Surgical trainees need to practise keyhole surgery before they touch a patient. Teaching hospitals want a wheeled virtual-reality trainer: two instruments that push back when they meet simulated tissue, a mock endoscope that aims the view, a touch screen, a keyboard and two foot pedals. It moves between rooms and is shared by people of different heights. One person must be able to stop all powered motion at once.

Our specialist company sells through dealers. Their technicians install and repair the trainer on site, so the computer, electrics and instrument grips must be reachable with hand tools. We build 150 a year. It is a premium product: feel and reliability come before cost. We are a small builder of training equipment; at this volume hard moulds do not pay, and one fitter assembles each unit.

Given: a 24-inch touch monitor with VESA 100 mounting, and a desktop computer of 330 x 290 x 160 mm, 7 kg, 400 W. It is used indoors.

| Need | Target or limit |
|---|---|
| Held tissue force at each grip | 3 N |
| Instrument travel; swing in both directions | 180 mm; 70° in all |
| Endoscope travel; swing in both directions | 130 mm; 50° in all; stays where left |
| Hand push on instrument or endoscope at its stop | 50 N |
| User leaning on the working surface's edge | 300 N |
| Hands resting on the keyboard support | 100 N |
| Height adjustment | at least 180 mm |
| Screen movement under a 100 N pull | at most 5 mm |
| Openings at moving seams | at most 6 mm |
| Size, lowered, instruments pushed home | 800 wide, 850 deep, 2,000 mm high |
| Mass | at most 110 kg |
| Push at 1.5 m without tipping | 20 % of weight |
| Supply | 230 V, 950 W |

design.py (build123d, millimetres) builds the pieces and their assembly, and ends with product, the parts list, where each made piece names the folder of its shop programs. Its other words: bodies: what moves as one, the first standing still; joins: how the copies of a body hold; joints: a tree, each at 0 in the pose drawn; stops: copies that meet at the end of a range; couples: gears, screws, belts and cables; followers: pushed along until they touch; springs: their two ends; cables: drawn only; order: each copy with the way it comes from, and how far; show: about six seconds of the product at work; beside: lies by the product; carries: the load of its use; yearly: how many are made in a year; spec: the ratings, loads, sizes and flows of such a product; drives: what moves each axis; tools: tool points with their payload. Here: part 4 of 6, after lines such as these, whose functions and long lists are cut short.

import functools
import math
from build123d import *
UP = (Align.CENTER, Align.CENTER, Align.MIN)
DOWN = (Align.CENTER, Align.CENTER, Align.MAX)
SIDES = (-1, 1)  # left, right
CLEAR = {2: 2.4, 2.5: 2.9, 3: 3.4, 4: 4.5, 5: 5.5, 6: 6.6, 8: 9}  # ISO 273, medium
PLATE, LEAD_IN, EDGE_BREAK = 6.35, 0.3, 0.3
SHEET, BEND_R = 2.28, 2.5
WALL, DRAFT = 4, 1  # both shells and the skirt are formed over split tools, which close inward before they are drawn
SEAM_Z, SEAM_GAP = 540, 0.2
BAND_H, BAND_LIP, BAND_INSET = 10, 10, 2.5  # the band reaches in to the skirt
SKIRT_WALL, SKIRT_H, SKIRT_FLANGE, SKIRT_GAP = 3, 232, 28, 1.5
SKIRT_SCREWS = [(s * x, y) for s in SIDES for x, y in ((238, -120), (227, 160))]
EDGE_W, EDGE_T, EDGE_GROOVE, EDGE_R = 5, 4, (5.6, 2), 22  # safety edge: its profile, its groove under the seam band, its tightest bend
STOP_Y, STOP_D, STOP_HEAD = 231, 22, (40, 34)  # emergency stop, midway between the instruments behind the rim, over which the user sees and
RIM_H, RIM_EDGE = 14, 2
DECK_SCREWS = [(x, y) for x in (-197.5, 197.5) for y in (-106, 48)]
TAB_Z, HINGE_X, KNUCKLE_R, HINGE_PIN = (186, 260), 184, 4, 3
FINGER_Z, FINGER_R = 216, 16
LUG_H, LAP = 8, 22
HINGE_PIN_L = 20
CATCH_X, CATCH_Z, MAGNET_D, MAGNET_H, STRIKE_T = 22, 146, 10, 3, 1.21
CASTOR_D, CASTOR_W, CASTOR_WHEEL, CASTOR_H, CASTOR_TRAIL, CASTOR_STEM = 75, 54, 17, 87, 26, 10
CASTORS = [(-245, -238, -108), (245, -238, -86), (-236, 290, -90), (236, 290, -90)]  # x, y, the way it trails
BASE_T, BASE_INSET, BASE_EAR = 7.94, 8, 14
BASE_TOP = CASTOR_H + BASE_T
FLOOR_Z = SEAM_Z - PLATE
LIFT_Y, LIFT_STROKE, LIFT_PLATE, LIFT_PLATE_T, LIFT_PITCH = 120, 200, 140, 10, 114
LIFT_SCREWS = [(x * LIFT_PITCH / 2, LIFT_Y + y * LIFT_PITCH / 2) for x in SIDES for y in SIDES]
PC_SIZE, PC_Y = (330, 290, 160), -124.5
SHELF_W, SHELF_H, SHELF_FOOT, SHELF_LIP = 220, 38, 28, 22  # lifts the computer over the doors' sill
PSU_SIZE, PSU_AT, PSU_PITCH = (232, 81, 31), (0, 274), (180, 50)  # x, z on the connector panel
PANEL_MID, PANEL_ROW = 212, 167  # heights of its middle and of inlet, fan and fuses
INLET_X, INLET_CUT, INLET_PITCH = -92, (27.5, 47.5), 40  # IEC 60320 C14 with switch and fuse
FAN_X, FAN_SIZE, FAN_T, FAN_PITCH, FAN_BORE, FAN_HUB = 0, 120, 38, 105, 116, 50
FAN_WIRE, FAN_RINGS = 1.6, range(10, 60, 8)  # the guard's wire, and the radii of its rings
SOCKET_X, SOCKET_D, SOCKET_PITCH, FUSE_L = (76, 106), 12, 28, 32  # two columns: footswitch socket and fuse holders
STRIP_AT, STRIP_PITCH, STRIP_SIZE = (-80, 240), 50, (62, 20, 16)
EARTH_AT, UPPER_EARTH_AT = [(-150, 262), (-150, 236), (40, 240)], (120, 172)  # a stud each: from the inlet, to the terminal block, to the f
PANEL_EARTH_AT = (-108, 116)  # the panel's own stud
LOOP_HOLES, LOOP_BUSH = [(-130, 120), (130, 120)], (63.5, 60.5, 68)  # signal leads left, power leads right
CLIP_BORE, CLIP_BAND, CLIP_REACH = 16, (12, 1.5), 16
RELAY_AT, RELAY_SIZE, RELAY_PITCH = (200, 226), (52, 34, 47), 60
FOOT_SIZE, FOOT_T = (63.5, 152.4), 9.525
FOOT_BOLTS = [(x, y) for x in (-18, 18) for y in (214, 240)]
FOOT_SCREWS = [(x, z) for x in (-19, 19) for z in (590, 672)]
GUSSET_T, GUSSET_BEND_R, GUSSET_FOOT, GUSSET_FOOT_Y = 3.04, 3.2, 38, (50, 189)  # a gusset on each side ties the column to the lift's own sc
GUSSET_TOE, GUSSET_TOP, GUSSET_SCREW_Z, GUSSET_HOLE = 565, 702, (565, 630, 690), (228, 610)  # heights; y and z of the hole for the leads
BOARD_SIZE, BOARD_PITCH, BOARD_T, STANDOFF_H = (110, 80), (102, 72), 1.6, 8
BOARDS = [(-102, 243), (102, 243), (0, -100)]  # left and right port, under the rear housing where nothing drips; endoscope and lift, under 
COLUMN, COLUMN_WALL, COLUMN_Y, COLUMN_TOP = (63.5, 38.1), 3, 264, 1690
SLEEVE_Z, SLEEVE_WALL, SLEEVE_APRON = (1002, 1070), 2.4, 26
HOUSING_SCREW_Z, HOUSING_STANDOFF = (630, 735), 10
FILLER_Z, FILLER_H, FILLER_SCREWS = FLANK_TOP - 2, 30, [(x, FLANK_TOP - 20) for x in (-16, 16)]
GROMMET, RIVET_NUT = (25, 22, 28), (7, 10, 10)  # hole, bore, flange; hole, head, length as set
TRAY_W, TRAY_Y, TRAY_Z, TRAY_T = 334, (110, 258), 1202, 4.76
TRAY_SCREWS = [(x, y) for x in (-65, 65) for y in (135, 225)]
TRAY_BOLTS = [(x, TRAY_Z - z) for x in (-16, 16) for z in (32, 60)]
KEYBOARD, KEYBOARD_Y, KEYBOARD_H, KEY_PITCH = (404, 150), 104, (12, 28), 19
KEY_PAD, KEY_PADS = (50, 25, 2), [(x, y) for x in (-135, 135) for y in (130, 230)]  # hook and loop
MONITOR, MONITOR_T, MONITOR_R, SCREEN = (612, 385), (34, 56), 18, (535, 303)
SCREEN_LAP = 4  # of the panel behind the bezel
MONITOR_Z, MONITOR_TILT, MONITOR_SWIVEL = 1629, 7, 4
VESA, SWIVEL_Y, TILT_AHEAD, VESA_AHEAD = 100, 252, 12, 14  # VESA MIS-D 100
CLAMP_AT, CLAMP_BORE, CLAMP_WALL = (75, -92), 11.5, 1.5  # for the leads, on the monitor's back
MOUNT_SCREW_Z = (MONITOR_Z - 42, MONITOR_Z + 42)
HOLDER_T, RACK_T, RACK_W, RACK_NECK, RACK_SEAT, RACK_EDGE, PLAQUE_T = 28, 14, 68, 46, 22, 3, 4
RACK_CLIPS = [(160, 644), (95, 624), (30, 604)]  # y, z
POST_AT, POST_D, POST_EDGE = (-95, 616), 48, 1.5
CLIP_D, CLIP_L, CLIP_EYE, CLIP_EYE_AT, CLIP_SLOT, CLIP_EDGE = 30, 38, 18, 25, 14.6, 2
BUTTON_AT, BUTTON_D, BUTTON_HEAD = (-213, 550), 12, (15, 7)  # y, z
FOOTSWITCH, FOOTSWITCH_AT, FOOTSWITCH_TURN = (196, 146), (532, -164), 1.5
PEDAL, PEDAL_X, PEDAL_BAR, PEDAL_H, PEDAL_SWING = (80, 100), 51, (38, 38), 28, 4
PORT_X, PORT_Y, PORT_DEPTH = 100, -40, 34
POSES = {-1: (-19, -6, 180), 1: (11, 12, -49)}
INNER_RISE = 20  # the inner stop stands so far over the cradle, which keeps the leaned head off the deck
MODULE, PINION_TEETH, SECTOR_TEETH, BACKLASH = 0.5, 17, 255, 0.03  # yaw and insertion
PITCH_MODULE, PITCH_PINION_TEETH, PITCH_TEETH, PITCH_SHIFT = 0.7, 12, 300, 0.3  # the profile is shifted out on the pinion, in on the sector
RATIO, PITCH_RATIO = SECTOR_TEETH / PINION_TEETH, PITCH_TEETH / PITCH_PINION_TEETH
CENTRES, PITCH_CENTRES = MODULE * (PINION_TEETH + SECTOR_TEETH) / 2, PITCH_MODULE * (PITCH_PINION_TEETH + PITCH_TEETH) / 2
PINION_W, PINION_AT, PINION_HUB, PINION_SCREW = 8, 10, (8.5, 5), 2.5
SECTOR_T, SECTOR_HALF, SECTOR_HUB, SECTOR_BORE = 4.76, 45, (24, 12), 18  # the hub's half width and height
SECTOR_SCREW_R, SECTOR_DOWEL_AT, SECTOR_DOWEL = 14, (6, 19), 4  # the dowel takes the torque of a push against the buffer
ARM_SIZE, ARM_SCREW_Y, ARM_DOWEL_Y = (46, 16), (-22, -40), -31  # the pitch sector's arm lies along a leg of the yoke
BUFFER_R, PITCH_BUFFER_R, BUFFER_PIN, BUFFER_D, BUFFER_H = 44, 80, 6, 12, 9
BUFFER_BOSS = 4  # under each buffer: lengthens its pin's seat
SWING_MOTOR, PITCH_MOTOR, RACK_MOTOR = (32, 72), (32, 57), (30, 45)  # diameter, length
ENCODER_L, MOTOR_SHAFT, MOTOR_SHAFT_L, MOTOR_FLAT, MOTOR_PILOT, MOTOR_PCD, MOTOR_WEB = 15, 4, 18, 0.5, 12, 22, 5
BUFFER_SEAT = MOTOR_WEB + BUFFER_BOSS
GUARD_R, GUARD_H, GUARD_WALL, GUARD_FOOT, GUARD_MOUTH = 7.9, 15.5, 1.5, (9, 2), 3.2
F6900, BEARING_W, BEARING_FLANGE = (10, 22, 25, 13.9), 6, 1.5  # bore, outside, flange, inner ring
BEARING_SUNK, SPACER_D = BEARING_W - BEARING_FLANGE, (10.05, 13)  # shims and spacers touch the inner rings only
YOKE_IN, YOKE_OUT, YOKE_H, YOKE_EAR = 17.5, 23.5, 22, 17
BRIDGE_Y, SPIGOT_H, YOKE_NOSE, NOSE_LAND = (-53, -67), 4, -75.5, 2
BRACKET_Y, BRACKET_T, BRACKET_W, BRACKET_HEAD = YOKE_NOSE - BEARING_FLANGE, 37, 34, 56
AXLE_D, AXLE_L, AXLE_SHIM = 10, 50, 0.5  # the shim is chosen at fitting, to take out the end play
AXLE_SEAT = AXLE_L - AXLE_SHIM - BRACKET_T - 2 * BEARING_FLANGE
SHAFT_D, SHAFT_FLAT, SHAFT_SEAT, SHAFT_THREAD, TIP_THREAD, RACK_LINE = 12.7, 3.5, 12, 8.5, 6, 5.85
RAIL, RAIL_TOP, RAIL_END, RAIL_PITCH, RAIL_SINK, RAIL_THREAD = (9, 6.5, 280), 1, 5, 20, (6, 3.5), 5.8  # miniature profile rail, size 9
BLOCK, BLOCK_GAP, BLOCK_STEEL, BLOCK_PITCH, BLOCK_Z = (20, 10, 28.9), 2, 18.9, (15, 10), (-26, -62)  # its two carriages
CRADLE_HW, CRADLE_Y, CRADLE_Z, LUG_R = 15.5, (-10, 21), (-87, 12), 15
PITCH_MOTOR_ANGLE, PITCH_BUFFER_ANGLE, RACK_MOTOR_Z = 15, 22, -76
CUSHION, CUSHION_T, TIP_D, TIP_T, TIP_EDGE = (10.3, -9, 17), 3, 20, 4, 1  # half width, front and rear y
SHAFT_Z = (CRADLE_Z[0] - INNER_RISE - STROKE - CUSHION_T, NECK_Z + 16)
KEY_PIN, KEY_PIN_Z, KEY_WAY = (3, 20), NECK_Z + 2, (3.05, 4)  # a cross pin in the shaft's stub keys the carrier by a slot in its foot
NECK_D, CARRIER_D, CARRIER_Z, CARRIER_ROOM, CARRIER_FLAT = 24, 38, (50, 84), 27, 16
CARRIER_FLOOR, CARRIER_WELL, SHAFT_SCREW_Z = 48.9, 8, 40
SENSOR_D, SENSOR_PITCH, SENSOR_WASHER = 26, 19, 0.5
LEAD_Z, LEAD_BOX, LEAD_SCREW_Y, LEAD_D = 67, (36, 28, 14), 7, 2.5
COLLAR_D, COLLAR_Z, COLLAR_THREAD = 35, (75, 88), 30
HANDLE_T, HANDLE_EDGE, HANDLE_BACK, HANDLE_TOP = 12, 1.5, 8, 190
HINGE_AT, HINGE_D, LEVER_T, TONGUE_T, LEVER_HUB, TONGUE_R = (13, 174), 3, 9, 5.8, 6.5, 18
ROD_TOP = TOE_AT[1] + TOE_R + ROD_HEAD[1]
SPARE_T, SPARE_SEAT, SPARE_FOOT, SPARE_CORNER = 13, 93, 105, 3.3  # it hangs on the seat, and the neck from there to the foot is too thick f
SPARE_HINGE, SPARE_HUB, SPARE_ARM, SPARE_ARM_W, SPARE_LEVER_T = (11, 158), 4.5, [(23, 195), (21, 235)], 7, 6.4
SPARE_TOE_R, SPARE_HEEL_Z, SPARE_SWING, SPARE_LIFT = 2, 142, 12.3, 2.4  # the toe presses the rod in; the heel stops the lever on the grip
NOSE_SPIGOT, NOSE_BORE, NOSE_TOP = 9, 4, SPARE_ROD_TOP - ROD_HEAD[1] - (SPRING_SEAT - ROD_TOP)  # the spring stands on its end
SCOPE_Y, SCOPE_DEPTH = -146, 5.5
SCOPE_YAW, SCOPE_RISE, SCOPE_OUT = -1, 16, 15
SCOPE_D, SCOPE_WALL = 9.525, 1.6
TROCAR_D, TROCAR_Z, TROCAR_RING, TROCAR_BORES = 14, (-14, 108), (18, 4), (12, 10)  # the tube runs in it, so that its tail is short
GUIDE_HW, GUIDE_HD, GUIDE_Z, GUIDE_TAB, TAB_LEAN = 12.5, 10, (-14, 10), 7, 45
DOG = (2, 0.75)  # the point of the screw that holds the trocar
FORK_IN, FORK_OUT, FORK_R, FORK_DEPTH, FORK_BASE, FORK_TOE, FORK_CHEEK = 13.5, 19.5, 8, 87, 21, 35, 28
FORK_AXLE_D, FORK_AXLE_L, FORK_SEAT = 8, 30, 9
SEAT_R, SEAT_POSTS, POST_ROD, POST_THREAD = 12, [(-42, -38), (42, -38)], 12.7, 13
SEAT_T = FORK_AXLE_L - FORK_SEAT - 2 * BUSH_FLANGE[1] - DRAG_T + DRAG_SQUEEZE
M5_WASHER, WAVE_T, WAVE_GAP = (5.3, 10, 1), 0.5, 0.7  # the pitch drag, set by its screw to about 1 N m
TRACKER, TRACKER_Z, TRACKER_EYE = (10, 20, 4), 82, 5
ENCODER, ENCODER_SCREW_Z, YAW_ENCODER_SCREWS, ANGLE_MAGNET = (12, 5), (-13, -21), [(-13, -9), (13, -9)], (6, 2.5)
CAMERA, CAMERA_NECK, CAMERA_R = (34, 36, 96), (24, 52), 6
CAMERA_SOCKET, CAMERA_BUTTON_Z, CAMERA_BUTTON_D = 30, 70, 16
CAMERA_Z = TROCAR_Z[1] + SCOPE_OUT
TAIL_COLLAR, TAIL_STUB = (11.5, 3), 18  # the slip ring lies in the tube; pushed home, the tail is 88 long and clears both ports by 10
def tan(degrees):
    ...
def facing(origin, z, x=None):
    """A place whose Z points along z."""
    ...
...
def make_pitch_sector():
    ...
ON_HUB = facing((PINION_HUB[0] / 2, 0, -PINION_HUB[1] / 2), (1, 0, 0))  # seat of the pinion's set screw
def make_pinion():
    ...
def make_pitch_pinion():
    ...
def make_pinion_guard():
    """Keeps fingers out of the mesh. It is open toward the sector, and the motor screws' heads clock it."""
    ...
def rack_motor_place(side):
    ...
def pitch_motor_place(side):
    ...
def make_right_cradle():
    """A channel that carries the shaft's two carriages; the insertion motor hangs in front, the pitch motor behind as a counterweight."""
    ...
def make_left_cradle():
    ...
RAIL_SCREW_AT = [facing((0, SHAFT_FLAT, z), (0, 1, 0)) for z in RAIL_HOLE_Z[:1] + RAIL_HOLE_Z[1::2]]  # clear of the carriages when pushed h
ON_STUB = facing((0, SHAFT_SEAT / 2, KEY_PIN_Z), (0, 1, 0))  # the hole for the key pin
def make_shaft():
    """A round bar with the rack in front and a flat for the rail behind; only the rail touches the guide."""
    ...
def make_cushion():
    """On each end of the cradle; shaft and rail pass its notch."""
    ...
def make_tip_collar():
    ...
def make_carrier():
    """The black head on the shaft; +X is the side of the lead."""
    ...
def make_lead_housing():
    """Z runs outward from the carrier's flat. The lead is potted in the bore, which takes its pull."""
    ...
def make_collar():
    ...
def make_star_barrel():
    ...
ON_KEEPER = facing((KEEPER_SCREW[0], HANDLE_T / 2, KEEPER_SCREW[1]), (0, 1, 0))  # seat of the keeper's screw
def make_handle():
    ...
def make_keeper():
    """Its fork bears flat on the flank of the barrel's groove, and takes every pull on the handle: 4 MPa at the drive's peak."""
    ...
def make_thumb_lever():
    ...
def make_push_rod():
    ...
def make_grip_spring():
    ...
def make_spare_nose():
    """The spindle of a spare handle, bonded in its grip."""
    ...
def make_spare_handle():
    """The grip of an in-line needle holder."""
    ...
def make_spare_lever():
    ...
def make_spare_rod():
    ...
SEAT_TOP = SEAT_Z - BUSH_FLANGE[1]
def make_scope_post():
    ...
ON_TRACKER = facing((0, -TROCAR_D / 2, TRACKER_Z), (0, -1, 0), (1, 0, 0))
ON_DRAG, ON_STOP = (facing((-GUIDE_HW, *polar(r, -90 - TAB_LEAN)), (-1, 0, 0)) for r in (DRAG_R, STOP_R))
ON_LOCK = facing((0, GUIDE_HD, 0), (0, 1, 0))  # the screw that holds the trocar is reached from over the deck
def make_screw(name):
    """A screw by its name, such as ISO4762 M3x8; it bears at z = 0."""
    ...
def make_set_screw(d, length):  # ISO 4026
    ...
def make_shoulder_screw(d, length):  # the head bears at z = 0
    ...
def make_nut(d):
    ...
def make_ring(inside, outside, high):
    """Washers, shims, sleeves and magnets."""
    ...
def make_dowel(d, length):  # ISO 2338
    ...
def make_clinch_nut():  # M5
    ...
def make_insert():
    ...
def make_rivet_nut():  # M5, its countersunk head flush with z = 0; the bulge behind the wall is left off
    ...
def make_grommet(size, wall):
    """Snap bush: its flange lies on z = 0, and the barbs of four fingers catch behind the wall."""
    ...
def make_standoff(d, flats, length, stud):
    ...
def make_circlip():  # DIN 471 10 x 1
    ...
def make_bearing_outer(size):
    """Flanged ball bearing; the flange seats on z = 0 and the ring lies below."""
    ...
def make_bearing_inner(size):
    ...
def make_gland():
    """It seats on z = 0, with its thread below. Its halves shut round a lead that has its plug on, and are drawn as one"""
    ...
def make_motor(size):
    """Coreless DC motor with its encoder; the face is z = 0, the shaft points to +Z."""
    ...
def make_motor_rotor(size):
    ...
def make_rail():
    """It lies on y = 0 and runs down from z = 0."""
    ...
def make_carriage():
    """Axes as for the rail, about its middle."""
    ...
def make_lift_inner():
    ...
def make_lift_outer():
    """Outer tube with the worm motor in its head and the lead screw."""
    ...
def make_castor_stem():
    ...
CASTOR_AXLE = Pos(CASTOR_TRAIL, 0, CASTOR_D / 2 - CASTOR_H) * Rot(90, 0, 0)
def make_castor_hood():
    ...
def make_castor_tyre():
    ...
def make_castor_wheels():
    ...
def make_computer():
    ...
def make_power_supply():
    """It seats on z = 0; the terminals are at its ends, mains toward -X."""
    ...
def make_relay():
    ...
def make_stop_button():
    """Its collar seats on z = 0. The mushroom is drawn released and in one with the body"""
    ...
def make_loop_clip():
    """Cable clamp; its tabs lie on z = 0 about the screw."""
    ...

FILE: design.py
def make_key_pad():
    with BuildPart() as pad:
        Box(*KEY_PAD, align=UP)
    return pad.part


def make_mains_inlet():
    with BuildPart() as inlet:
        with BuildSketch():
            Rectangle(31, 51.5)
            SlotOverall(50, 10)
        extrude(amount=3)
        Box(INLET_CUT[0] - 1.4, INLET_CUT[1] - 1.4, 24, align=DOWN)
        with Locations((0, -8, 3)):
            Box(24, 17, 15, align=DOWN, mode=Mode.SUBTRACT)
        with Locations((-7, -10, -12), (7, -10, -12), (0, -6, -12)):
            Box(2, 4, 12, align=UP)
        with Locations((0, 14, 3)):
            Box(19, 12, 4, align=UP)  # rocker
        with Locations((0, 0, 3)), GridLocations(INLET_PITCH, 0, 2, 1):
            countersunk(3, 3)
    return inlet.part


def make_fan():
    with BuildPart() as fan:
        with BuildSketch():
            RectangleRounded(FAN_SIZE, FAN_SIZE, 5)
            Circle(FAN_BORE / 2, mode=Mode.SUBTRACT)
            with GridLocations(FAN_PITCH, FAN_PITCH, 2, 2):
                Circle(2.15, mode=Mode.SUBTRACT)
        extrude(amount=FAN_T)
        Cylinder(FAN_HUB / 2, FAN_T - 2, align=UP)
        with Locations(Rot(0, 0, 45), Rot(0, 0, -45)):
            Box(FAN_SIZE, 3, 3, align=UP)
        with Locations((0, 0, FAN_T / 2)), PolarLocations((FAN_BORE + FAN_HUB) / 4 - 3, 7):
            Box((FAN_BORE - FAN_HUB) / 2, 26, 1.2, rotation=(40, 0, 0))
    return fan.part


def make_fan_guard():
    """Rings of wire, welded on two spokes whose eyes lie on z = 0."""
    with BuildPart() as guard:
        with BuildSketch():
            with Locations(Rot(0, 0, 45), Rot(0, 0, -45)):
                Rectangle(math.hypot(FAN_PITCH, FAN_PITCH), FAN_WIRE)
            with GridLocations(FAN_PITCH, FAN_PITCH, 2, 2):
                Circle(CLEAR[4] / 2 + FAN_WIRE)
                Circle(CLEAR[4] / 2, mode=Mode.SUBTRACT)
        extrude(amount=FAN_WIRE)
        with Locations((0, 0, 1.25 * FAN_WIRE)):
            for radius in FAN_RINGS:
                Torus(radius, FAN_WIRE / 2)
    return guard.part


@functools.cache
def make_panel_part(head, head_h, length):
    """A push button, socket or fuse holder with an M12 barrel; the head seats on z = 0."""
    with BuildPart() as part:
        turned([(0, -length), (6, -length), (6, 0), (head / 2, 0), (head / 2, head_h - 1), (head / 2 - 1, head_h), (4.5, head_h), (4.5, head_h + 1.5), (0, head_h + 2)])
    return part.part


def make_terminal_strip():
    with BuildPart() as strip:
        Box(*STRIP_SIZE[:2], 4, align=UP)
        Box(STRIP_PITCH - 10, *STRIP_SIZE[1:], align=UP)
        with Locations((0, 0, STRIP_SIZE[2])), GridLocations(12, 10, 3, 2):
            bore(6, 5)
        with Locations((0, 0, 4)), GridLocations(STRIP_PITCH, 0, 2, 1):
            bore(CLEAR[3], 4)
    return strip.part


def make_earth_lug():
    with BuildPart() as lug:
        with BuildSketch():
            Circle(5)
            Rectangle(14, 5, align=(Align.MIN, Align.CENTER))
            Circle(2.65, mode=Mode.SUBTRACT)
        extrude(amount=1)
        with Locations((9, 0, 0)):
            Box(9, 5, 5, align=(Align.MIN, Align.CENTER, Align.MIN))
    return lug.part


def make_column_plug():  # its ribs are drawn pressed flat
    with BuildPart() as plug:
        with BuildSketch():
            RectangleRounded(*COLUMN, 4)
        extrude(amount=4)
        with BuildSketch():
            RectangleRounded(COLUMN[0] - 2 * COLUMN_WALL, COLUMN[1] - 2 * COLUMN_WALL, 2)
        extrude(amount=-12)
    return plug.part


def make_keyboard():
    """The origin is the middle of its front edge, underneath."""
    width, depth = KEYBOARD
    slope = math.degrees(math.atan2(KEYBOARD_H[1] - KEYBOARD_H[0], depth))
    top = Plane(Pos(0, 0, KEYBOARD_H[0]) * Rot(slope, 0, 0))
    left = -width / 2 + 10
    rows = [[1.25] * 3 + [5.25] + [1] * 7, [2.25] + [1] * 10 + [1.75, 1, 1], [1.75] + [1] * 11 + [2.25, 1], [1.5] + [1] * 12 + [1.5, 1], [1] * 13 + [2, 1], [1] * 16]
    with BuildPart() as keyboard:
        with BuildSketch():
            RectangleRounded(width, depth, 8, align=(Align.CENTER, Align.MIN))
        extrude(amount=KEYBOARD_H[1] + 1)
        split(bisect_by=top, keep=Keep.BOTTOM)
        chamfer(edges_on(keyboard.part, top), 2)
        with BuildSketch(top):
            for units in sorted({units for keys in rows for units in keys}):
                with Locations(*[(left + KEY_PITCH * (sum(keys[:k]) + units / 2), 24 + line * (KEY_PITCH + 1.5)) for line, keys in enumerate(rows) for k in range(len(keys)) if keys[k] == units]):
                    Rectangle(KEY_PITCH * units - 4, KEY_PITCH - 3)
            with Locations((width / 2 - 42, 26)), GridLocations(30, 0, 2, 1):  # the trackball's buttons
                RectangleRounded(26, 18, 4)
        extrude(amount=4)
        with Locations(top.location * Pos(width / 2 - 42, 68, -5)):
            Sphere(11, arc_size1=10)
    return keyboard.part


def make_monitor():
    """Z points out of the screen; z = 0 is the VESA face."""
    front = MONITOR_T[1]
    with BuildPart() as case:
        with BuildSketch(Plane.XY.offset(front)):
            RectangleRounded(*MONITOR, MONITOR_R)
        extrude(amount=-MONITOR_T[0])
        fillet(case.edges().group_by(Axis.Z)[-1], 6)
        for z, less in ((front - MONITOR_T[0], 40), (0, 170)):
            with BuildSketch(Plane.XY.offset(z)):
                RectangleRounded(MONITOR[0] - less, MONITOR[1] - less, 2 * MONITOR_R)
        loft()
        for z, more in ((front, 14), (front - 7, 0)):
            with BuildSketch(Plane.XY.offset(z)):
                Rectangle(SCREEN[0] + more, SCREEN[1] + more)
        loft(mode=Mode.SUBTRACT)
        with Locations((0, 0, front - 7)):
            Box(SCREEN[0] + 2 * SCREEN_LAP + 3, SCREEN[1] + 2 * SCREEN_LAP + 3, 3, align=DOWN, mode=Mode.SUBTRACT)
        with Locations((160, 14 - MONITOR[1] / 2, front)), GridLocations(14, 0, 4, 1):  # menu keys
            bore(5, 0.6)
        with Locations(Rot(180, 0, 0)), GridLocations(VESA, VESA, 2, 2):
            bore(4, 9)
    return case.part


def make_screen():
    with BuildPart() as screen:
        with Locations((0, 0, MONITOR_T[1] - 7)):
            Box(SCREEN[0] + 2 * SCREEN_LAP, SCREEN[1] + 2 * SCREEN_LAP, 3, align=DOWN)
    return screen.part


CLAMP_EYE = Pos(0, 0, CLAMP_BORE / 2 + CLAMP_WALL + 1) * Rot(0, 90, 0)  # Z runs along the leads


def make_cable_clamp():
    with BuildPart() as clamp:
        Box(20, 26, CLAMP_WALL + 0.5, align=UP)
        with Locations(CLAMP_EYE):
            Cylinder(CLAMP_BORE / 2 + CLAMP_WALL, 10)
            Cylinder(CLAMP_BORE / 2, 20, mode=Mode.SUBTRACT)
    return clamp.part


def make_mount_base():
    """Z is the swivel axis."""
    back = COLUMN_Y - SWIVEL_Y
    with BuildPart() as base:
        with Locations((0, back, 0)):
            Box(34, 4, MOUNT_SCREW_Z[1] - MOUNT_SCREW_Z[0] + 22, align=(Align.CENTER, Align.MAX, Align.CENTER))
        for s in SIDES:
            with BuildSketch(Plane.XY.offset(s * 22)):
                Circle(8)
                Rectangle(16, back, align=(Align.CENTER, Align.MIN))
            extrude(amount=s * 8)
        Cylinder(3, 50)
        with Locations(*[facing((0, back, z - MONITOR_Z), (0, 1, 0)) for z in MOUNT_SCREW_Z]):
            bore(CLEAR[5], 4)
    return base.part

def make_mount_knuckle():
    with BuildPart() as knuckle:
        Cylinder(7, 44)
        with Locations((0, -TILT_AHEAD, 0)):
            Cylinder(8, 30, rotation=(0, 90, 0))
            Cylinder(3, 46, rotation=(0, 90, 0))
        Cylinder(3.05, 44, mode=Mode.SUBTRACT)
    return knuckle.part


def make_mount_plate():
    """X is the tilt axis."""
    with BuildPart() as plate:
        with BuildSketch(Plane.XZ.offset(VESA_AHEAD)):
            RectangleRounded(VESA + 18, VESA + 18, 8)
            with GridLocations(VESA, VESA, 2, 2):
                Circle(CLEAR[4] / 2, mode=Mode.SUBTRACT)
            with Locations(*[(0, z - MONITOR_Z) for z in MOUNT_SCREW_Z]):  # lets the driver through
                Circle(11, mode=Mode.SUBTRACT)
        extrude(amount=-3)
        for s in SIDES:
            with BuildSketch(Plane.YZ.offset(s * 15)):
                Circle(8)
                Rectangle(VESA_AHEAD, 16, align=(Align.MAX, Align.CENTER))
                Circle(3.05, mode=Mode.SUBTRACT)
            extrude(amount=s * 8)
    return plate.part


PEDAL_HINGE = (FOOTSWITCH[1] - PEDAL_BAR[0] - 9, 19)  # y, z


def make_footswitch():
    """The origin is the middle of its front edge, on the floor."""
    with BuildPart() as base:
        Box(*FOOTSWITCH, 3, align=(Align.CENTER, Align.MIN, Align.MIN))
        with Locations((0, FOOTSWITCH[1], 0)):
            Box(FOOTSWITCH[0], *PEDAL_BAR, align=(Align.CENTER, Align.MAX, Align.MIN))
        fillet(base.edges().filter_by(Axis.X).group_by(Axis.Z)[-1], 4)
        with Locations(*[(s * PEDAL_X, PEDAL_HINGE[0] + 5, 3) for s in SIDES]):  # switch housings
            Box(PEDAL[0] - 6.4, PEDAL[1] - 14, 9, align=(Align.CENTER, Align.MAX, Align.MIN))
            Box(PEDAL[0] - 6.4, 10, PEDAL_HINGE[1] + 1, align=(Align.CENTER, Align.MAX, Align.MIN))
        with Locations(*[(s * PEDAL_X, *PEDAL_HINGE) for s in SIDES]):
            Cylinder(2, PEDAL[0], rotation=(0, 90, 0))
    return base.part


def make_pedal():
    """X is its hinge."""
    top, front = PEDAL_H - PEDAL_HINGE[1], 8 - PEDAL[1]
    low = 3 - PEDAL_HINGE[1] + (-front) * tan(PEDAL_SWING)
    with BuildPart() as pedal:
        with BuildSketch(Plane.YZ) as side:
            Polygon((front, low), (8, low), (8, top), (front, top - 4), align=None)
            fillet(side.vertices().group_by(Axis.X)[0].sort_by(Axis.Y)[-1], 8)
        extrude(amount=PEDAL[0] / 2, both=True)
        with Locations((0, 8, top - 5)):
            Box(PEDAL[0] - 6, PEDAL[1] - 8, 30, align=(Align.CENTER, Align.MAX, Align.MAX), mode=Mode.SUBTRACT)
        with Locations((0, 8, top - 3.5)):
            Box(PEDAL[0] - 6, 20, 30, align=(Align.CENTER, Align.MAX, Align.MAX), mode=Mode.SUBTRACT)
        Cylinder(2.1, PEDAL[0], rotation=(0, 90, 0), mode=Mode.SUBTRACT)
    return pedal.part


def make_pitch_encoder():
    """Reads the magnet on a trunnion; Z is the trunnion's axis, -Y runs down the fork."""
    with BuildPart() as encoder:
        with BuildSketch():
            SlotCenterPoint((0, ENCODER_SCREW_Z[1] / 2), (0, 0), ENCODER[0])
            with Locations(*[(0, z) for z in ENCODER_SCREW_Z]):
                Circle(CLEAR[2] / 2, mode=Mode.SUBTRACT)
        extrude(amount=ENCODER[1])
        Cylinder(ANGLE_MAGNET[0] / 2 + 0.8, ANGLE_MAGNET[1] + 0.5, align=UP, mode=Mode.SUBTRACT)
    return encoder.part


def make_yaw_encoder():
    """A cap over the magnet on the yaw screw's head; it seats on z = 0."""
    with BuildPart() as encoder:
        with BuildSketch():
            Circle(11)
            for x, y in YAW_ENCODER_SCREWS:
                SlotCenterPoint((x / 2, y / 2), (x, y), 7)
            with Locations(*YAW_ENCODER_SCREWS):
                Circle(CLEAR[2] / 2, mode=Mode.SUBTRACT)
        extrude(amount=3)
        Cylinder(11, 16, align=UP)
        Cylinder(9, 12, align=UP, mode=Mode.SUBTRACT)
    return encoder.part


def make_tracker():
    """Optical sensor that reads the tube's sliding and turning; its saddle is bonded over the trocar's window at z = 0."""
    with BuildPart() as tracker:
        with Locations((0, 0, TRACKER[2])):
            Box(*TRACKER[:2], TRACKER[2] + 2, align=DOWN)
        with Locations((0, 0, -TROCAR_D / 2)):
            Cylinder(TROCAR_D / 2 + 0.03, TRACKER[1], rotation=(90, 0, 0), mode=Mode.SUBTRACT)
    return tracker.part


def make_slip_ring():
    """Its capsule is bonded in the tube, and its flange is the tube's stop. The rotor turns in the capsule, but is drawn in one with it"""
    r, length, stub = TAIL_COLLAR[0] / 2, TAIL_COLLAR[1], SCOPE_D / 2 - SCOPE_WALL - 0.04
    with BuildPart() as capsule:
        turned([(0, -length), (r - 1, -length), (r, 1 - length), (r, 0), (stub, 0), (stub, TAIL_STUB), (0, TAIL_STUB)])
    return capsule.part


def make_camera_button():
    with BuildPart() as button:
        turned([(0, -14), (6.1, -14), (6.1, 0), (CAMERA_BUTTON_D / 2, 0), (CAMERA_BUTTON_D / 2, 1.5), (CAMERA_BUTTON_D / 2 - 2, 3.5), (0, 4)])
    return button.part


# ---------------------------------------------------------------- places; in each list the left copies come first

OVER = Rot(180, 0, 0)  # turns a piece over


def lifted(z):
    return Pos(0, 0, z)


def level(points, z, turn=Location()):
    return [Pos(x, y, z) * turn for x, y in points]


def within(places, *offsets):
    return [place * offset for place in places for offset in offsets]


def holes(points, z):
    return [Pos(x, y, z) for x, y in points]


def by_side(places, offset):
    """One offset for the left place and one for the right."""
    return [place * offset(side) for side, place in zip(SIDES, places)]


def pinion_turn(teeth, turned_by=0):
    """Turns a pinion on from where one of its gaps faces its mate."""
    return Rot(0, 0, (180 + 180 / teeth + turned_by) % (360 / teeth))


CASTOR_AT = [Pos(x, y, CASTOR_H) * Rot(0, 0, trail) for x, y, trail in CASTORS]
TYRE_AT = within(CASTOR_AT, *[CASTOR_AXLE * turn * lifted(CASTOR_W / 2 - CASTOR_WHEEL) for turn in (Location(), OVER)])
LIFT_AT = Pos(0, LIFT_Y, BASE_TOP)
STAY_AT = [on_stay(s, y) for s, y in STAYS]
STAY_WALL_AT = [on_low_wall(s, y) for s, y in STAYS]
FAN_HOLES = [(x * FAN_PITCH / 2, y * FAN_PITCH / 2) for x in SIDES for y in SIDES]
INLET_HOLES = [(x * INLET_PITCH / 2, 0) for x in SIDES]
PANEL_AT, INSIDE = on_panel(0, PANEL_MID), lifted(-SHEET) * Rot(0, 180, 0)
EARTH_PLACES = [*level(EARTH_AT, BASE_TOP), Pos(*UPPER_EARTH_AT, SEAM_Z), on_panel(*PANEL_EARTH_AT) * INSIDE]
PSU_PLACE = on_panel(*PSU_AT) * INSIDE
SOCKET_AT, FAN_FUSE_AT, MONITOR_FUSE_AT, *DRIVE_FUSE_AT = SOCKET_PLACES = [on_panel(x, z) for x, z in SOCKETS]
PANEL_NUT_AT = [on_pad(x, z) for x, z in PANEL_SCREWS]
LOOP_CLIP_AT = within(LOOP_POST_AT, ON_POST)
FRAME_NUT_AT = within([DECK], *level(DECK_SCREWS, -RIM_H - WALL - SHEET, OVER)) + CROSS_TIES
HINGE_PLACES = [on_front(s * HINGE_ANGLE, sum(TAB_Z) / 2) * Pos(0, KNUCKLE_R, 0) * Rot(0, 90 - 90 * s, 0) for s in SIDES]
HINGE_END = (TAB_Z[1] - TAB_Z[0]) / 2 + 0.4 + LUG_H
CLIP_WALL_AT = [on_flank(s, y, z) for s in SIDES for y, z in RACK_CLIPS]
POST_WALL_AT = [on_flank(s, *POST_AT) for s in SIDES]
SPARE_AT = [on_flank(s, *RACK_CLIPS[-1]) * Pos(0, CLIP_D / 2, RACK_SEAT + CLIP_EYE_AT) * Rot(-90, 0, 0) * Rot(0, 0, 90 - 90 * s) * OVER * lifted(-SPARE_SEAT) for s in SIDES]  # nose up
GUSSET_SCREW_AT = [on_gusset(s, COLUMN_MID, z) for s in SIDES for z in GUSSET_SCREW_Z]
GUSSET_GROMMET_AT = [on_gusset(s, *GUSSET_HOLE) for s in SIDES]
COLUMN_AT = Pos(0, COLUMN_MID, SEAM_Z)
HOUSING_POST_AT = [facing((0, COLUMN_BACK, z), (0, 1, 0)) for z in HOUSING_SCREW_Z]
SWIVEL = Pos(0, SWIVEL_Y, MONITOR_Z) * Rot(0, 0, MONITOR_SWIVEL)
TILT = SWIVEL * Pos(0, -TILT_AHEAD, 0) * Rot(MONITOR_TILT, 0, 0)
MONITOR_AT = TILT * Pos(0, -VESA_AHEAD, 0) * Rot(90, 0, 0)
CLAMP_PLACE = MONITOR_AT * Pos(*CLAMP_AT, 0) * OVER
FOOTSWITCH_PLACE = Pos(*FOOTSWITCH_AT, 0) * Rot(0, 0, FOOTSWITCH_TURN)
PEDAL_AT = [FOOTSWITCH_PLACE * Pos(s * PEDAL_X, *PEDAL_HINGE) for s in SIDES]
PLATE_TOP = DECK * lifted(PLATE - RIM_H)

PORTS = [DECK * Pos(s * PORT_X, PORT_Y, -PORT_DEPTH) for s in SIDES]
YOKES = by_side(PORTS, lambda s: Rot(0, POSES[s][0], 0))
CRADLES = by_side(YOKES, lambda s: Rot(POSES[s][1], 0, 0))
SHAFTS = within(CRADLES, lifted(INNER_RISE))  # pushed home
CARRIERS = by_side(SHAFTS, lambda s: Rot(0, 0, 90 - 90 * s))
HANDLES = by_side(SHAFTS, lambda s: Rot(0, 0, POSES[s][2]))
YAW_BEARING_AT = within(PORTS, facing((0, BRACKET_Y, 0), (0, 1, 0)), facing((0, BRACKET_Y - BRACKET_T, 0), (0, -1, 0)))
PITCH_BEARING_AT = within(YOKES, *[facing((s * YOKE_IN, 0, 0), (-s, 0, 0)) for s in SIDES])
ROLL_BEARING_AT = within(SHAFTS + SPARE_AT, lifted(COLLAR_Z[1]), lifted(COLLAR_Z[0]) * OVER)
SPARE_ROD_AT = within(SPARE_AT, lifted(SPARE_LIFT))
SPRING_AT = within(HANDLES, lifted(ROD_TOP)) + within(SPARE_AT, lifted(NOSE_TOP))
YAW_SECTOR_AT = within(YOKES, ON_BRIDGE)
PITCH_SECTOR_AT = by_side(YOKES, lambda s: facing((-s * (YOKE_OUT + SECTOR_T / 2) - SECTOR_T / 2, 0, 0), (1, 0, 0), (0, 0, -1)))
LEG_AT = by_side(YOKES, lambda s: on_leg(-s))
YAW_MOTOR_AT = within(PORTS, facing((0, BRACKET_Y - MOTOR_WEB, -CENTRES), (0, 1, 0), (0, 0, -1)))
PITCH_MOTOR_PLACES = by_side(CRADLES, pitch_motor_place)
RACK_MOTOR_AT = by_side(CRADLES, rack_motor_place)
MOTOR_AT = YAW_MOTOR_AT + PITCH_MOTOR_PLACES + RACK_MOTOR_AT
GUARD_AT = within(MOTOR_AT[:4], lifted(MOTOR_WEB))
BUFFER_AT = within(PORTS, facing((0, BRACKET_Y + BUFFER_BOSS, -BUFFER_R), (0, 1, 0))) + by_side(CRADLES, lambda s: facing((-s * (CRADLE_HW + BUFFER_BOSS), *PITCH_BUFFER_AT), (-s, 0, 0)))
AXLE_AT = within(YOKES, facing((0, YOKE_NOSE + AXLE_SEAT - AXLE_L, 0), (0, -1, 0)))
RAIL_AT = within(CRADLES, Pos(0, SHAFT_FLAT, 0))
GLAND_AT = within([DECK], *level(LEAD_HOLES, -RIM_H, OVER))
ROTOR_AT = [
    *by_side(YAW_MOTOR_AT, lambda s: pinion_turn(PINION_TEETH, -RATIO * POSES[s][0])),
    *by_side(PITCH_MOTOR_PLACES, lambda s: pinion_turn(PITCH_PINION_TEETH, -s * PITCH_RATIO * (POSES[s][1] + PITCH_MOTOR_ANGLE))),
    *within(RACK_MOTOR_AT, pinion_turn(PINION_TEETH)),
]
PINION_SCREW_AT = within(ROTOR_AT, lifted(PINION_AT) * ON_HUB * lifted((MOTOR_SHAFT - PINION_HUB[0]) / 2 - MOTOR_FLAT + 3))
LEAD_AT = within(CARRIERS, facing((CARRIER_FLAT, 0, LEAD_Z), (1, 0, 0), (0, 1, 0)))

SCOPE = DECK * Pos(0, SCOPE_Y, -SCOPE_DEPTH)
FORK = SCOPE * Rot(0, 0, SCOPE_YAW)
GUIDE = FORK * Rot(90 - SCOPE_RISE, 0, 0)
SEAT_UNDER = SCOPE * lifted(SEAT_TOP - SEAT_T) * Rot(0, 180, 0)
SCOPE_BUSH_AT = [FORK * facing((s * FORK_IN, 0, 0), (-s, 0, 0)) for s in SIDES]
PITCH_ENCODER_AT = FORK * facing((FORK_OUT, 0, 0), (1, 0, 0), (0, 1, 0))
TRACKER_AT = GUIDE * ON_TRACKER
DRAG_AT = GUIDE * ON_DRAG * lifted(FORK_OUT - GUIDE_HW)  # on the outside of the fork's left leg
FORK_HEAD_AT = FORK * lifted(FORK_SEAT - FORK_DEPTH - FORK_AXLE_L) * OVER
LOCK_AT = GUIDE * ON_LOCK * lifted(TROCAR_D / 2 - 0.02 - DOG[1] - GUIDE_HD)
CAMERA_BUTTON_AT = GUIDE * facing((0, CAMERA[1] / 2, CAMERA_Z + CAMERA_BUTTON_Z), (0, 1, 0))

SCREWS = {  # name: standard size, places; those in the ports and the endoscope go in with thread-locker, which also keeps the drag screw as set
    "Lift screw": ("ISO4762 M8x20", level(LIFT_SCREWS, CASTOR_H, OVER) + level(LIFT_SCREWS, SEAM_Z + GUSSET_T)),
    "Base screw": ("ISO7380 M5x10", level(STAY_SCREWS + [(s * STRAP_X, PC_Y) for s in SIDES] + SHELF_SCREWS, BASE_TOP + SHEET)),
    "Loop post screw": ("ISO7380 M5x8", within(LOOP_POST_AT, *holes(LOOP_POST_SCREWS, SHEET))),
    "Clip screw": ("ISO7380 M5x10", within(LOOP_CLIP_AT, lifted(2 * CLIP_BAND[1]))),
    "Panel screw": ("ISO7380 M5x14", within(PANEL_NUT_AT, lifted(SHEET))),
    "Shell screw": ("ISO7380 M5x10", STAY_WALL_AT),
    "Supply screw": ("ISO7380 M4x8", within([on_panel(*PSU_AT)], *holes(PSU_HOLES, 0))),
    "Earth stud": ("ISO7380 M5x12", [on_panel(*PANEL_EARTH_AT)]),
    "Inlet screw": ("ISO10642 M3x10", within([on_panel(INLET_X)], *holes(INLET_HOLES, 3))),
    "Fan screw": ("ISO4762 M4x50", within([on_panel(FAN_X)], *holes(FAN_HOLES, FAN_WIRE))),
    "Strip screw": ("ISO7380 M3x10", level(STRIP_SCREWS, BASE_TOP + 4)),
    "Earth screw": ("ISO7380 M5x8", within(EARTH_PLACES[:4], lifted(1.6))),
    "Catch screw": ("ISO7380 M4x14", level(CATCH_SCREWS, BASE_TOP + 8)),
    "Skirt screw": ("ISO7380 M5x10", level(SKIRT_SCREWS, FLOOR_Z - SKIRT_WALL, OVER)),
    "Frame screw": ("ISO7380 M5x8", level(FRAME_SCREWS + CROSS_SCREWS, SEAM_Z + SHEET)),
    "Cross screw": ("ISO7380 M5x10", within(CROSS_TIES, lifted(-2 * SHEET) * OVER)),
    "Relay screw": ("ISO7380 M4x8", level(RELAY_SCREWS, SEAM_Z + 3)),
    "Board screw": ("ISO7380 M3x6", level(BOARD_POSTS, SEAM_Z + STANDOFF_H + BOARD_T)),
    "Foot bolt": ("ISO4762 M8x25", level(FOOT_BOLTS, SEAM_Z + FOOT_T)),
    "Column screw": ("ISO4762 M6x12", [facing((x, COLUMN_Y + COLUMN_WALL, z), (0, 1, 0)) for x, z in FOOT_SCREWS]),
    "Filler screw": ("ISO7380 M5x12", [facing((x, COLUMN_Y - SHEET, z), (0, -1, 0)) for x, z in FILLER_SCREWS]),
    "Gusset screw": ("ISO7380 M5x14", GUSSET_SCREW_AT),
    "Stop post screw": ("ISO7380 M4x12", within([STOP_POST_AT], *level(STOP_POST_HOLES, -SHEET, OVER))),
    "Housing screw": ("ISO7380 M5x10", within(HOUSING_POST_AT, lifted(HOUSING_STANDOFF + WALL))),
    "Sleeve screw": ("ISO7380 M5x12", [facing((0, COLUMN_BACK + SLEEVE_WALL, sum(SLEEVE_Z) / 2), (0, 1, 0))]),
    "Bracket screw": ("ISO7380 M5x14", [facing((x, COLUMN_Y - TRAY_T, z), (0, -1, 0)) for x, z in TRAY_BOLTS]),
    "Tray screw": ("ISO10642 M4x10", level(TRAY_SCREWS, TRAY_Z)),
    "Mount screw": ("ISO7380 M5x14", [facing((0, COLUMN_Y - 4, z), (0, -1, 0)) for z in MOUNT_SCREW_Z]),
    "Monitor screw": ("ISO7380 M4x10", [MONITOR_AT * Pos(x * VESA / 2, y * VESA / 2, -3) * OVER for x in SIDES for y in SIDES]),
    "Rack screw": ("ISO7380 M5x35", within(CLIP_WALL_AT, lifted(-WALL) * OVER)),
    "Post screw": ("ISO7380 M5x45", within(POST_WALL_AT, lifted(-WALL) * OVER)),
    "Deck screw": ("ISO10642 M5x16", within([PLATE_TOP], *holes(PLATE_SCREWS[5], 0))),
    "Port screw": ("ISO10642 M4x16", within([PLATE_TOP], *holes(BRACKET_SCREWS, 0))),
    "Sector screw": ("ISO4762 M3x10", within(YAW_SECTOR_AT, *holes(sector_screws(), SECTOR_T))),
    "Arm screw": ("ISO4762 M4x10", within(LEG_AT, *holes([(y, 0) for y in ARM_SCREW_Y], SECTOR_T))),
    "Rail screw": ("ISO4762 M3x8", within(SHAFTS, *within(RAIL_SCREW_AT, lifted(RAIL[1] - RAIL_SINK[1])))),
    "Carriage screw": ("ISO4762 M3x10", within(CRADLES, *[facing((x, CRADLE_Y[1], block + z), (0, 1, 0)) for block in BLOCK_Z for x, z in BLOCK_HOLES])),
    "Motor screw": ("ISO4762 M3x10", within(MOTOR_AT, *holes(MOTOR_SCREWS, MOTOR_WEB))),
    "Guard screw": ("ISO4762 M3x12", within(GUARD_AT, Pos(*GUARD_SCREW, GUARD_FOOT[1]))),
    "Tip screw": ("ISO7380 M3x8", within(SHAFTS, lifted(SHAFT_Z[0] - TIP_T) * OVER)),
    "Carrier screw": ("ISO4762 M4x16", within(SHAFTS, lifted(SHAFT_SCREW_Z))),
    "Sensor screw": ("ISO4762 M2x6", within(CARRIERS, *holes(SENSOR_HOLES, CARRIER_FLOOR + SENSOR_WASHER + BOARD_T))),
    "Keeper screw": ("ISO7380 M3x8", within(HANDLES, ON_KEEPER)),
    "Lead housing screw": ("ISO4762 M3x20", within(LEAD_AT, *holes([(s * LEAD_SCREW_Y, 0) for s in SIDES], 16))),
    "Drag screw": ("ISO7380 M5x20", [DRAG_AT * lifted(2 * M5_WASHER[2] + WAVE_GAP)]),
    "Seat screw": ("ISO4762 M5x25", within([SEAT_UNDER], *holes(SEAT_POSTS, 0))),
    "Yaw encoder screw": ("ISO4762 M2x8", within([SEAT_UNDER], *holes(YAW_ENCODER_SCREWS, 3))),
    "Pitch encoder screw": ("ISO4762 M2x10", within([PITCH_ENCODER_AT], *holes([(0, z) for z in ENCODER_SCREW_Z], ENCODER[1]))),
}


def screwed(name):
    size, places = SCREWS[name]
    return [(place, make_screw(size)) for place in places]


if __name__ == "__main__":
    stem, hood, tyre, wheels, stay, clinch_nut = make_castor_stem(), make_castor_hood(), make_castor_tyre(), make_castor_wheels(), make_shell_stay(), make_clinch_nut()
    knuckle, hinge_block, strike, earth_lug, drive_board = make_door_knuckle(), make_hinge_block(), make_strike(), make_earth_lug(), make_drive_board()
    rack, plaque, post, clip, spare_handle, spare_nose, pedal = make_rack(), make_plaque(), make_post(), make_clip(), make_spare_handle(), make_spare_nose(), make_pedal()
    bracket, yoke, sector, pinion, guard, gland = make_yaw_bracket(), make_yoke(), make_sector(), make_pinion(), make_pinion_guard(), make_gland()
    shaft, cushion, tip_collar, carrier, sensor_board, lead_housing = make_shaft(), make_cushion(), make_tip_collar(), make_carrier(), make_sensor_board(), make_lead_housing()
    collar, barrel, circlip, handle, lever, rod, spring = make_collar(), make_star_barrel(), make_circlip(), make_handle(), make_thumb_lever(), make_push_rod(), make_grip_spring()
    scope_post, loop_post, loop_clip, key_pad = make_scope_post(), make_loop_post(), make_loop_clip(), make_key_pad()
    pitch_sector, pitch_pinion, rail, carriage = make_pitch_sector(), make_pitch_pinion(), make_rail(), make_carriage()
    keeper, spare_lever, spare_rod = make_keeper(), make_spare_lever(), make_spare_rod()
    assembly = Compound(children=[
        lifted(CASTOR_H) * make_base_plate(),  # Base plate-1
        *[place * stem for place in CASTOR_AT],  # Castor stem
        *[place * hood for place in CASTOR_AT],  # Castor hood
        *[place * wheels for place in within(CASTOR_AT, CASTOR_AXLE)],  # Castor wheels
        *[place * tyre for place in TYRE_AT],  # Castor tyre
        *[place * make_nut(CASTOR_STEM) for place in within(CASTOR_AT, lifted(BASE_T))],  # Castor nut
        LIFT_AT * make_lift_inner(),  # Lift foot-1
        LIFT_AT * make_lift_outer(),  # Lift head-1
        *[place * stay for place in STAY_AT],  # Shell stay
        *[place * clinch_nut for place in within(STAY_WALL_AT, lifted(-WALL - SHEET) * OVER)],  # Stay nut
        Pos(0, PC_Y, BASE_TOP) * make_computer_shelf(),  # Computer shelf-1
        Pos(0, PC_Y, BASE_TOP + SHELF_H) * make_computer(),  # Computer-1
        Pos(0, PC_Y, BASE_TOP) * make_computer_strap(),  # Computer strap-1
        PSU_PLACE * make_power_supply(),  # Power supply-1
        PANEL_AT * make_connector_panel(),  # Connector panel-1
        *[place * make_rivet_nut() for place in PANEL_NUT_AT],  # Panel rivet nut
        on_panel(INLET_X) * make_mains_inlet(),  # Mains inlet-1
        *[on_panel(INLET_X) * place * make_nut(3) for place in level(INLET_HOLES, -SHEET, OVER)],  # Inlet nut
        on_panel(FAN_X) * lifted(-SHEET - FAN_T) * make_fan(),  # Fan-1
        on_panel(FAN_X) * make_fan_guard(),  # Fan guard-1
        *[on_panel(FAN_X) * place * make_nut(4) for place in level(FAN_HOLES, -SHEET - FAN_T, OVER)],  # Fan nut
        SOCKET_AT * make_panel_part(16, 3, 14),  # Footswitch socket-1

        *[place * make_panel_part(15, 6, FUSE_L) for place in DRIVE_FUSE_AT],  # Drive fuse
        MONITOR_FUSE_AT * make_panel_part(15, 6, FUSE_L),  # Monitor fuse-1
        FAN_FUSE_AT * make_panel_part(15, 6, FUSE_L),  # Fan fuse-1
        *[place * make_nut(12) for place in within(SOCKET_PLACES, INSIDE)],  # Socket nut
        Pos(*STRIP_AT, BASE_TOP) * make_terminal_strip(),  # Terminal strip-1
        *[place * earth_lug for place in EARTH_PLACES],  # Earth lug
        *[place * make_ring(5.3, 10, 0.6) for place in within(EARTH_PLACES, lifted(1))],  # Toothed washer
        EARTH_PLACES[4] * lifted(1.6) * make_nut(5),  # Earth nut-1
        *[place * loop_post for place in LOOP_POST_AT],  # Loop post
        *[place * clinch_nut for place in within(LOOP_CLIP_AT, INSIDE)],  # Loop post nut
        *[place * loop_clip for place in LOOP_CLIP_AT],  # Loop clip
        Location() * make_door_catch(),  # Door catch-1
        *[catch_place(s) * lifted(STRIKE_T) * make_ring(0, MAGNET_D, MAGNET_H) for s in SIDES],  # Door magnet
        Location() * make_lower_shell(),  # Lower shell-1
        on_front(-DOOR_ANGLE, FINGER_Z) * make_left_door(),  # Left door-1
        on_front(DOOR_ANGLE, FINGER_Z) * make_right_door(),  # Right door-1
        *[place * knuckle for place in HINGE_PLACES],  # Door knuckle
        *[place * hinge_block for place in HINGE_PLACES],  # Hinge block
        *[place * make_dowel(HINGE_PIN, HINGE_PIN_L) for place in within(HINGE_PLACES, lifted(HINGE_END) * OVER, lifted(-HINGE_END))],  # Hinge pin
        *[catch_place(s) * strike for s in SIDES],  # Strike
        lifted(FLOOR_Z) * make_floor_plate(),  # Floor plate-1
        *[place * make_grommet(LOOP_BUSH, PLATE) for place in level(LOOP_HOLES, SEAM_Z)],  # Riser grommet
        lifted(SEAM_Z) * make_seam_band(),  # Seam band-1
        lifted(SEAM_Z - BAND_H + EDGE_GROOVE[1]) * make_safety_edge(),  # Safety edge-1
        lifted(FLOOR_Z - SKIRT_H) * make_lift_skirt(),  # Lift skirt-1
        lifted(FLOOR_Z - SKIRT_H) * make_skirt_hoop(),  # Skirt hoop-1
        Location() * make_left_frame(),  # Left frame-1
        Location() * make_right_frame(),  # Right frame-1
        Location() * make_cross_frame(),  # Cross frame-1
        *[place * clinch_nut for place in FRAME_NUT_AT],  # Frame nut
        Pos(*RELAY_AT, SEAM_Z) * make_relay(),  # Drive relay-1
        *[place * make_standoff(3, 5.5, STANDOFF_H, 6) for place in level(BOARD_POSTS, SEAM_Z)],  # Board standoff
        *[place * drive_board for place in level(BOARDS, SEAM_Z + STANDOFF_H)],  # Drive board
        Location() * make_upper_shell(),  # Upper shell-1
        DECK * make_deck_rim(),  # Deck rim-1
        DECK * lifted(-RIM_H) * make_port_plate(),  # Port plate-1
        *[place * gland for place in GLAND_AT],  # Lead gland
        PLATE_TOP * make_deck_cover(),  # Deck cover-1
        *[on_cheek(s) * make_panel_part(*BUTTON_HEAD, 16) for s in SIDES],  # Lift button
        *[on_cheek(s) * lifted(-WALL - 0.05) * OVER * make_nut(12) for s in SIDES],  # Button nut
        *[on_flank(s, *RACK_CLIPS[1]) * Rot(0, 0, s * rack_line()[1]) * rack for s in SIDES],  # Holder rack
        *[place * plaque for place in by_side(POST_WALL_AT, lambda s: lifted(PLAQUE_T / 2) * Rot(0, 90 - 90 * s, 0))],  # Holder plaque
        *[place * post for place in within(POST_WALL_AT, lifted(PLAQUE_T))],  # Holder post
        *[place * clip for place in within(CLIP_WALL_AT, lifted(RACK_SEAT)) + within(POST_WALL_AT, lifted(HOLDER_T))],  # Holder clip
        *[place * spare_handle for place in SPARE_AT],  # Spare handle
        *[place * spare_nose for place in SPARE_AT],  # Spare nose
        *[place * spare_lever for place in SPARE_AT],  # Spare lever
        *[place * make_dowel(HINGE_D, HANDLE_T) for place in within(SPARE_AT, facing((SPARE_HINGE[0], -HANDLE_T / 2, SPARE_HINGE[1]), (0, 1, 0)))],  # Spare pin
        *[place * spare_rod for place in SPARE_ROD_AT],  # Spare rod
        Pos(0, COLUMN_Y, SEAM_Z) * make_column_foot(),  # Column foot-1
        *[place * make_nut(8) for place in level(FOOT_BOLTS, FLOOR_Z, OVER)],  # Foot nut
        COLUMN_AT * make_column(),  # Column-1
        Location() * make_left_gusset(),  # Left gusset-1
        Location() * make_right_gusset(),  # Right gusset-1
        *[COLUMN_AT * place * make_rivet_nut() for place in RIVET_NUT_HOLES],  # Rivet nut
        *[place * make_grommet(GROMMET, COLUMN_WALL) for place in within([COLUMN_AT], *GROMMET_HOLES) + GUSSET_GROMMET_AT + [STOP_POST_AT]],  # Grommet
        Pos(0, COLUMN_MID, COLUMN_TOP) * make_column_plug(),  # Column plug-1
        Pos(0, COLUMN_MID - 0.3, SLEEVE_Z[0]) * make_column_sleeve(),  # Column sleeve-1
        *[place * make_standoff(5, 8, HOUSING_STANDOFF, 10) for place in HOUSING_POST_AT],  # Housing standoff
        Location() * make_housing_filler(),  # Housing filler-1
        Location() * make_rear_housing(),  # Rear housing-1
        STOP_POST_AT * make_stop_post(),  # Stop post-1
        *[place * make_insert() for place in within([STOP_POST_AT], *level(STOP_POST_HOLES, 0, OVER))],  # Stop post insert
        ON_STOP_POST * make_stop_button(),  # Emergency stop-1
        ON_STOP_POST * lifted(-WALL) * OVER * make_nut(STOP_D),  # Stop nut-1
        Location() * make_tray_bracket(),  # Tray bracket-1
        lifted(TRAY_Z - TRAY_T) * make_tray(),  # Tray-1
        *[place * key_pad for place in level(KEY_PADS, TRAY_Z)],  # Keyboard pad
        Pos(0, KEYBOARD_Y, TRAY_Z + KEY_PAD[2]) * make_keyboard(),  # Keyboard-1
        Pos(0, SWIVEL_Y, MONITOR_Z) * make_mount_base(),  # Mount base-1
        SWIVEL * make_mount_knuckle(),  # Mount knuckle-1
        TILT * make_mount_plate(),  # Mount plate-1
        MONITOR_AT * make_monitor(),  # Monitor-1
        MONITOR_AT * make_screen(),  # Screen-1
        CLAMP_PLACE * make_cable_clamp(),  # Cable clamp-1
        FOOTSWITCH_PLACE * make_footswitch(),  # Footswitch-1
        *[place * pedal for place in PEDAL_AT],  # Pedal
        *[place * bracket for place in PORTS],  # Yaw bracket
        *[PLATE_TOP * place * make_dowel(3, 12) for place in level(BRACKET_DOWELS, -PLATE - 6)],  # Bracket dowel
        *[place * make_bearing_outer(F6900) for place in YAW_BEARING_AT],  # Yaw bearing outer
        *[place * make_bearing_inner(F6900) for place in YAW_BEARING_AT],  # Yaw bearing inner
        *[place * make_ring(*SPACER_D, BRACKET_T - 2 * BEARING_SUNK) for place in within(YAW_BEARING_AT[::2], OVER * lifted(BEARING_SUNK))],  # Yaw spacer
        *[place * make_shoulder_screw(AXLE_D, AXLE_L) for place in AXLE_AT],  # Yaw axle
        *[place * make_ring(*SPACER_D, AXLE_SHIM) for place in within(AXLE_AT, lifted(-AXLE_SHIM))],  # Axle shim
        *[place * yoke for place in YOKES],  # Yoke
        *[place * sector for place in YAW_SECTOR_AT],  # Sector
        *[place * pitch_sector for place in PITCH_SECTOR_AT],  # Pitch sector
        *[place * OVER * make_dowel(SECTOR_DOWEL, 10) for place in within(YAW_SECTOR_AT, Pos(*SECTOR_DOWEL_AT, SECTOR_T)) + within(LEG_AT, Pos(ARM_DOWEL_Y, 0, SECTOR_T))],  # Sector dowel
        *[place * make_dowel(BUFFER_PIN, BUFFER_SEAT + BUFFER_H) for place in within(BUFFER_AT, lifted(-BUFFER_SEAT))],  # Buffer pin
        *[place * make_ring(BUFFER_PIN - 0.2, BUFFER_D, BUFFER_H) for place in BUFFER_AT],  # Buffer
        *[place * make_motor(SWING_MOTOR) for place in MOTOR_AT[:2]],  # Motor
        *[place * make_motor_rotor(SWING_MOTOR) for place in ROTOR_AT[:2]],  # Motor rotor
        *[place * make_motor(PITCH_MOTOR) for place in MOTOR_AT[2:4]],  # Pitch motor
        *[place * make_motor_rotor(PITCH_MOTOR) for place in ROTOR_AT[2:4]],  # Pitch rotor
        *[place * make_motor(RACK_MOTOR) for place in MOTOR_AT[4:]],  # Insertion motor
        *[place * make_motor_rotor(RACK_MOTOR) for place in ROTOR_AT[4:]],  # Insertion rotor
        *[place * guard for place in GUARD_AT],  # Pinion guard
        *[place * pinion for place in within(ROTOR_AT[:2] + ROTOR_AT[4:], lifted(PINION_AT))],  # Pinion
        *[place * pitch_pinion for place in within(ROTOR_AT[2:4], lifted(PINION_AT))],  # Pitch pinion
        *[place * make_set_screw(PINION_SCREW, 3) for place in PINION_SCREW_AT],  # Pinion screw
        *[place * make_bearing_outer(F6900) for place in PITCH_BEARING_AT],  # Pitch bearing outer
        *[place * make_bearing_inner(F6900) for place in PITCH_BEARING_AT],  # Pitch bearing inner
        *[place * make_dowel(F6900[0], 16) for place in within(CRADLES, *[facing((s * YOKE_OUT, 0, 0), (-s, 0, 0)) for s in SIDES])],  # Trunnion
        CRADLES[0] * make_left_cradle(),  # Left cradle-1
        CRADLES[1] * make_right_cradle(),  # Right cradle-1
        *[place * carriage for place in within(RAIL_AT, *map(lifted, BLOCK_Z))],  # Carriage
        *[place * rail for place in within(RAIL_AT, lifted(INNER_RISE + RAIL_TOP))],  # Rail
        *[place * shaft for place in SHAFTS],  # Shaft
        *[place * make_dowel(*KEY_PIN) for place in within(SHAFTS, ON_STUB * lifted(-(SHAFT_SEAT + KEY_PIN[1]) / 2))],  # Key pin
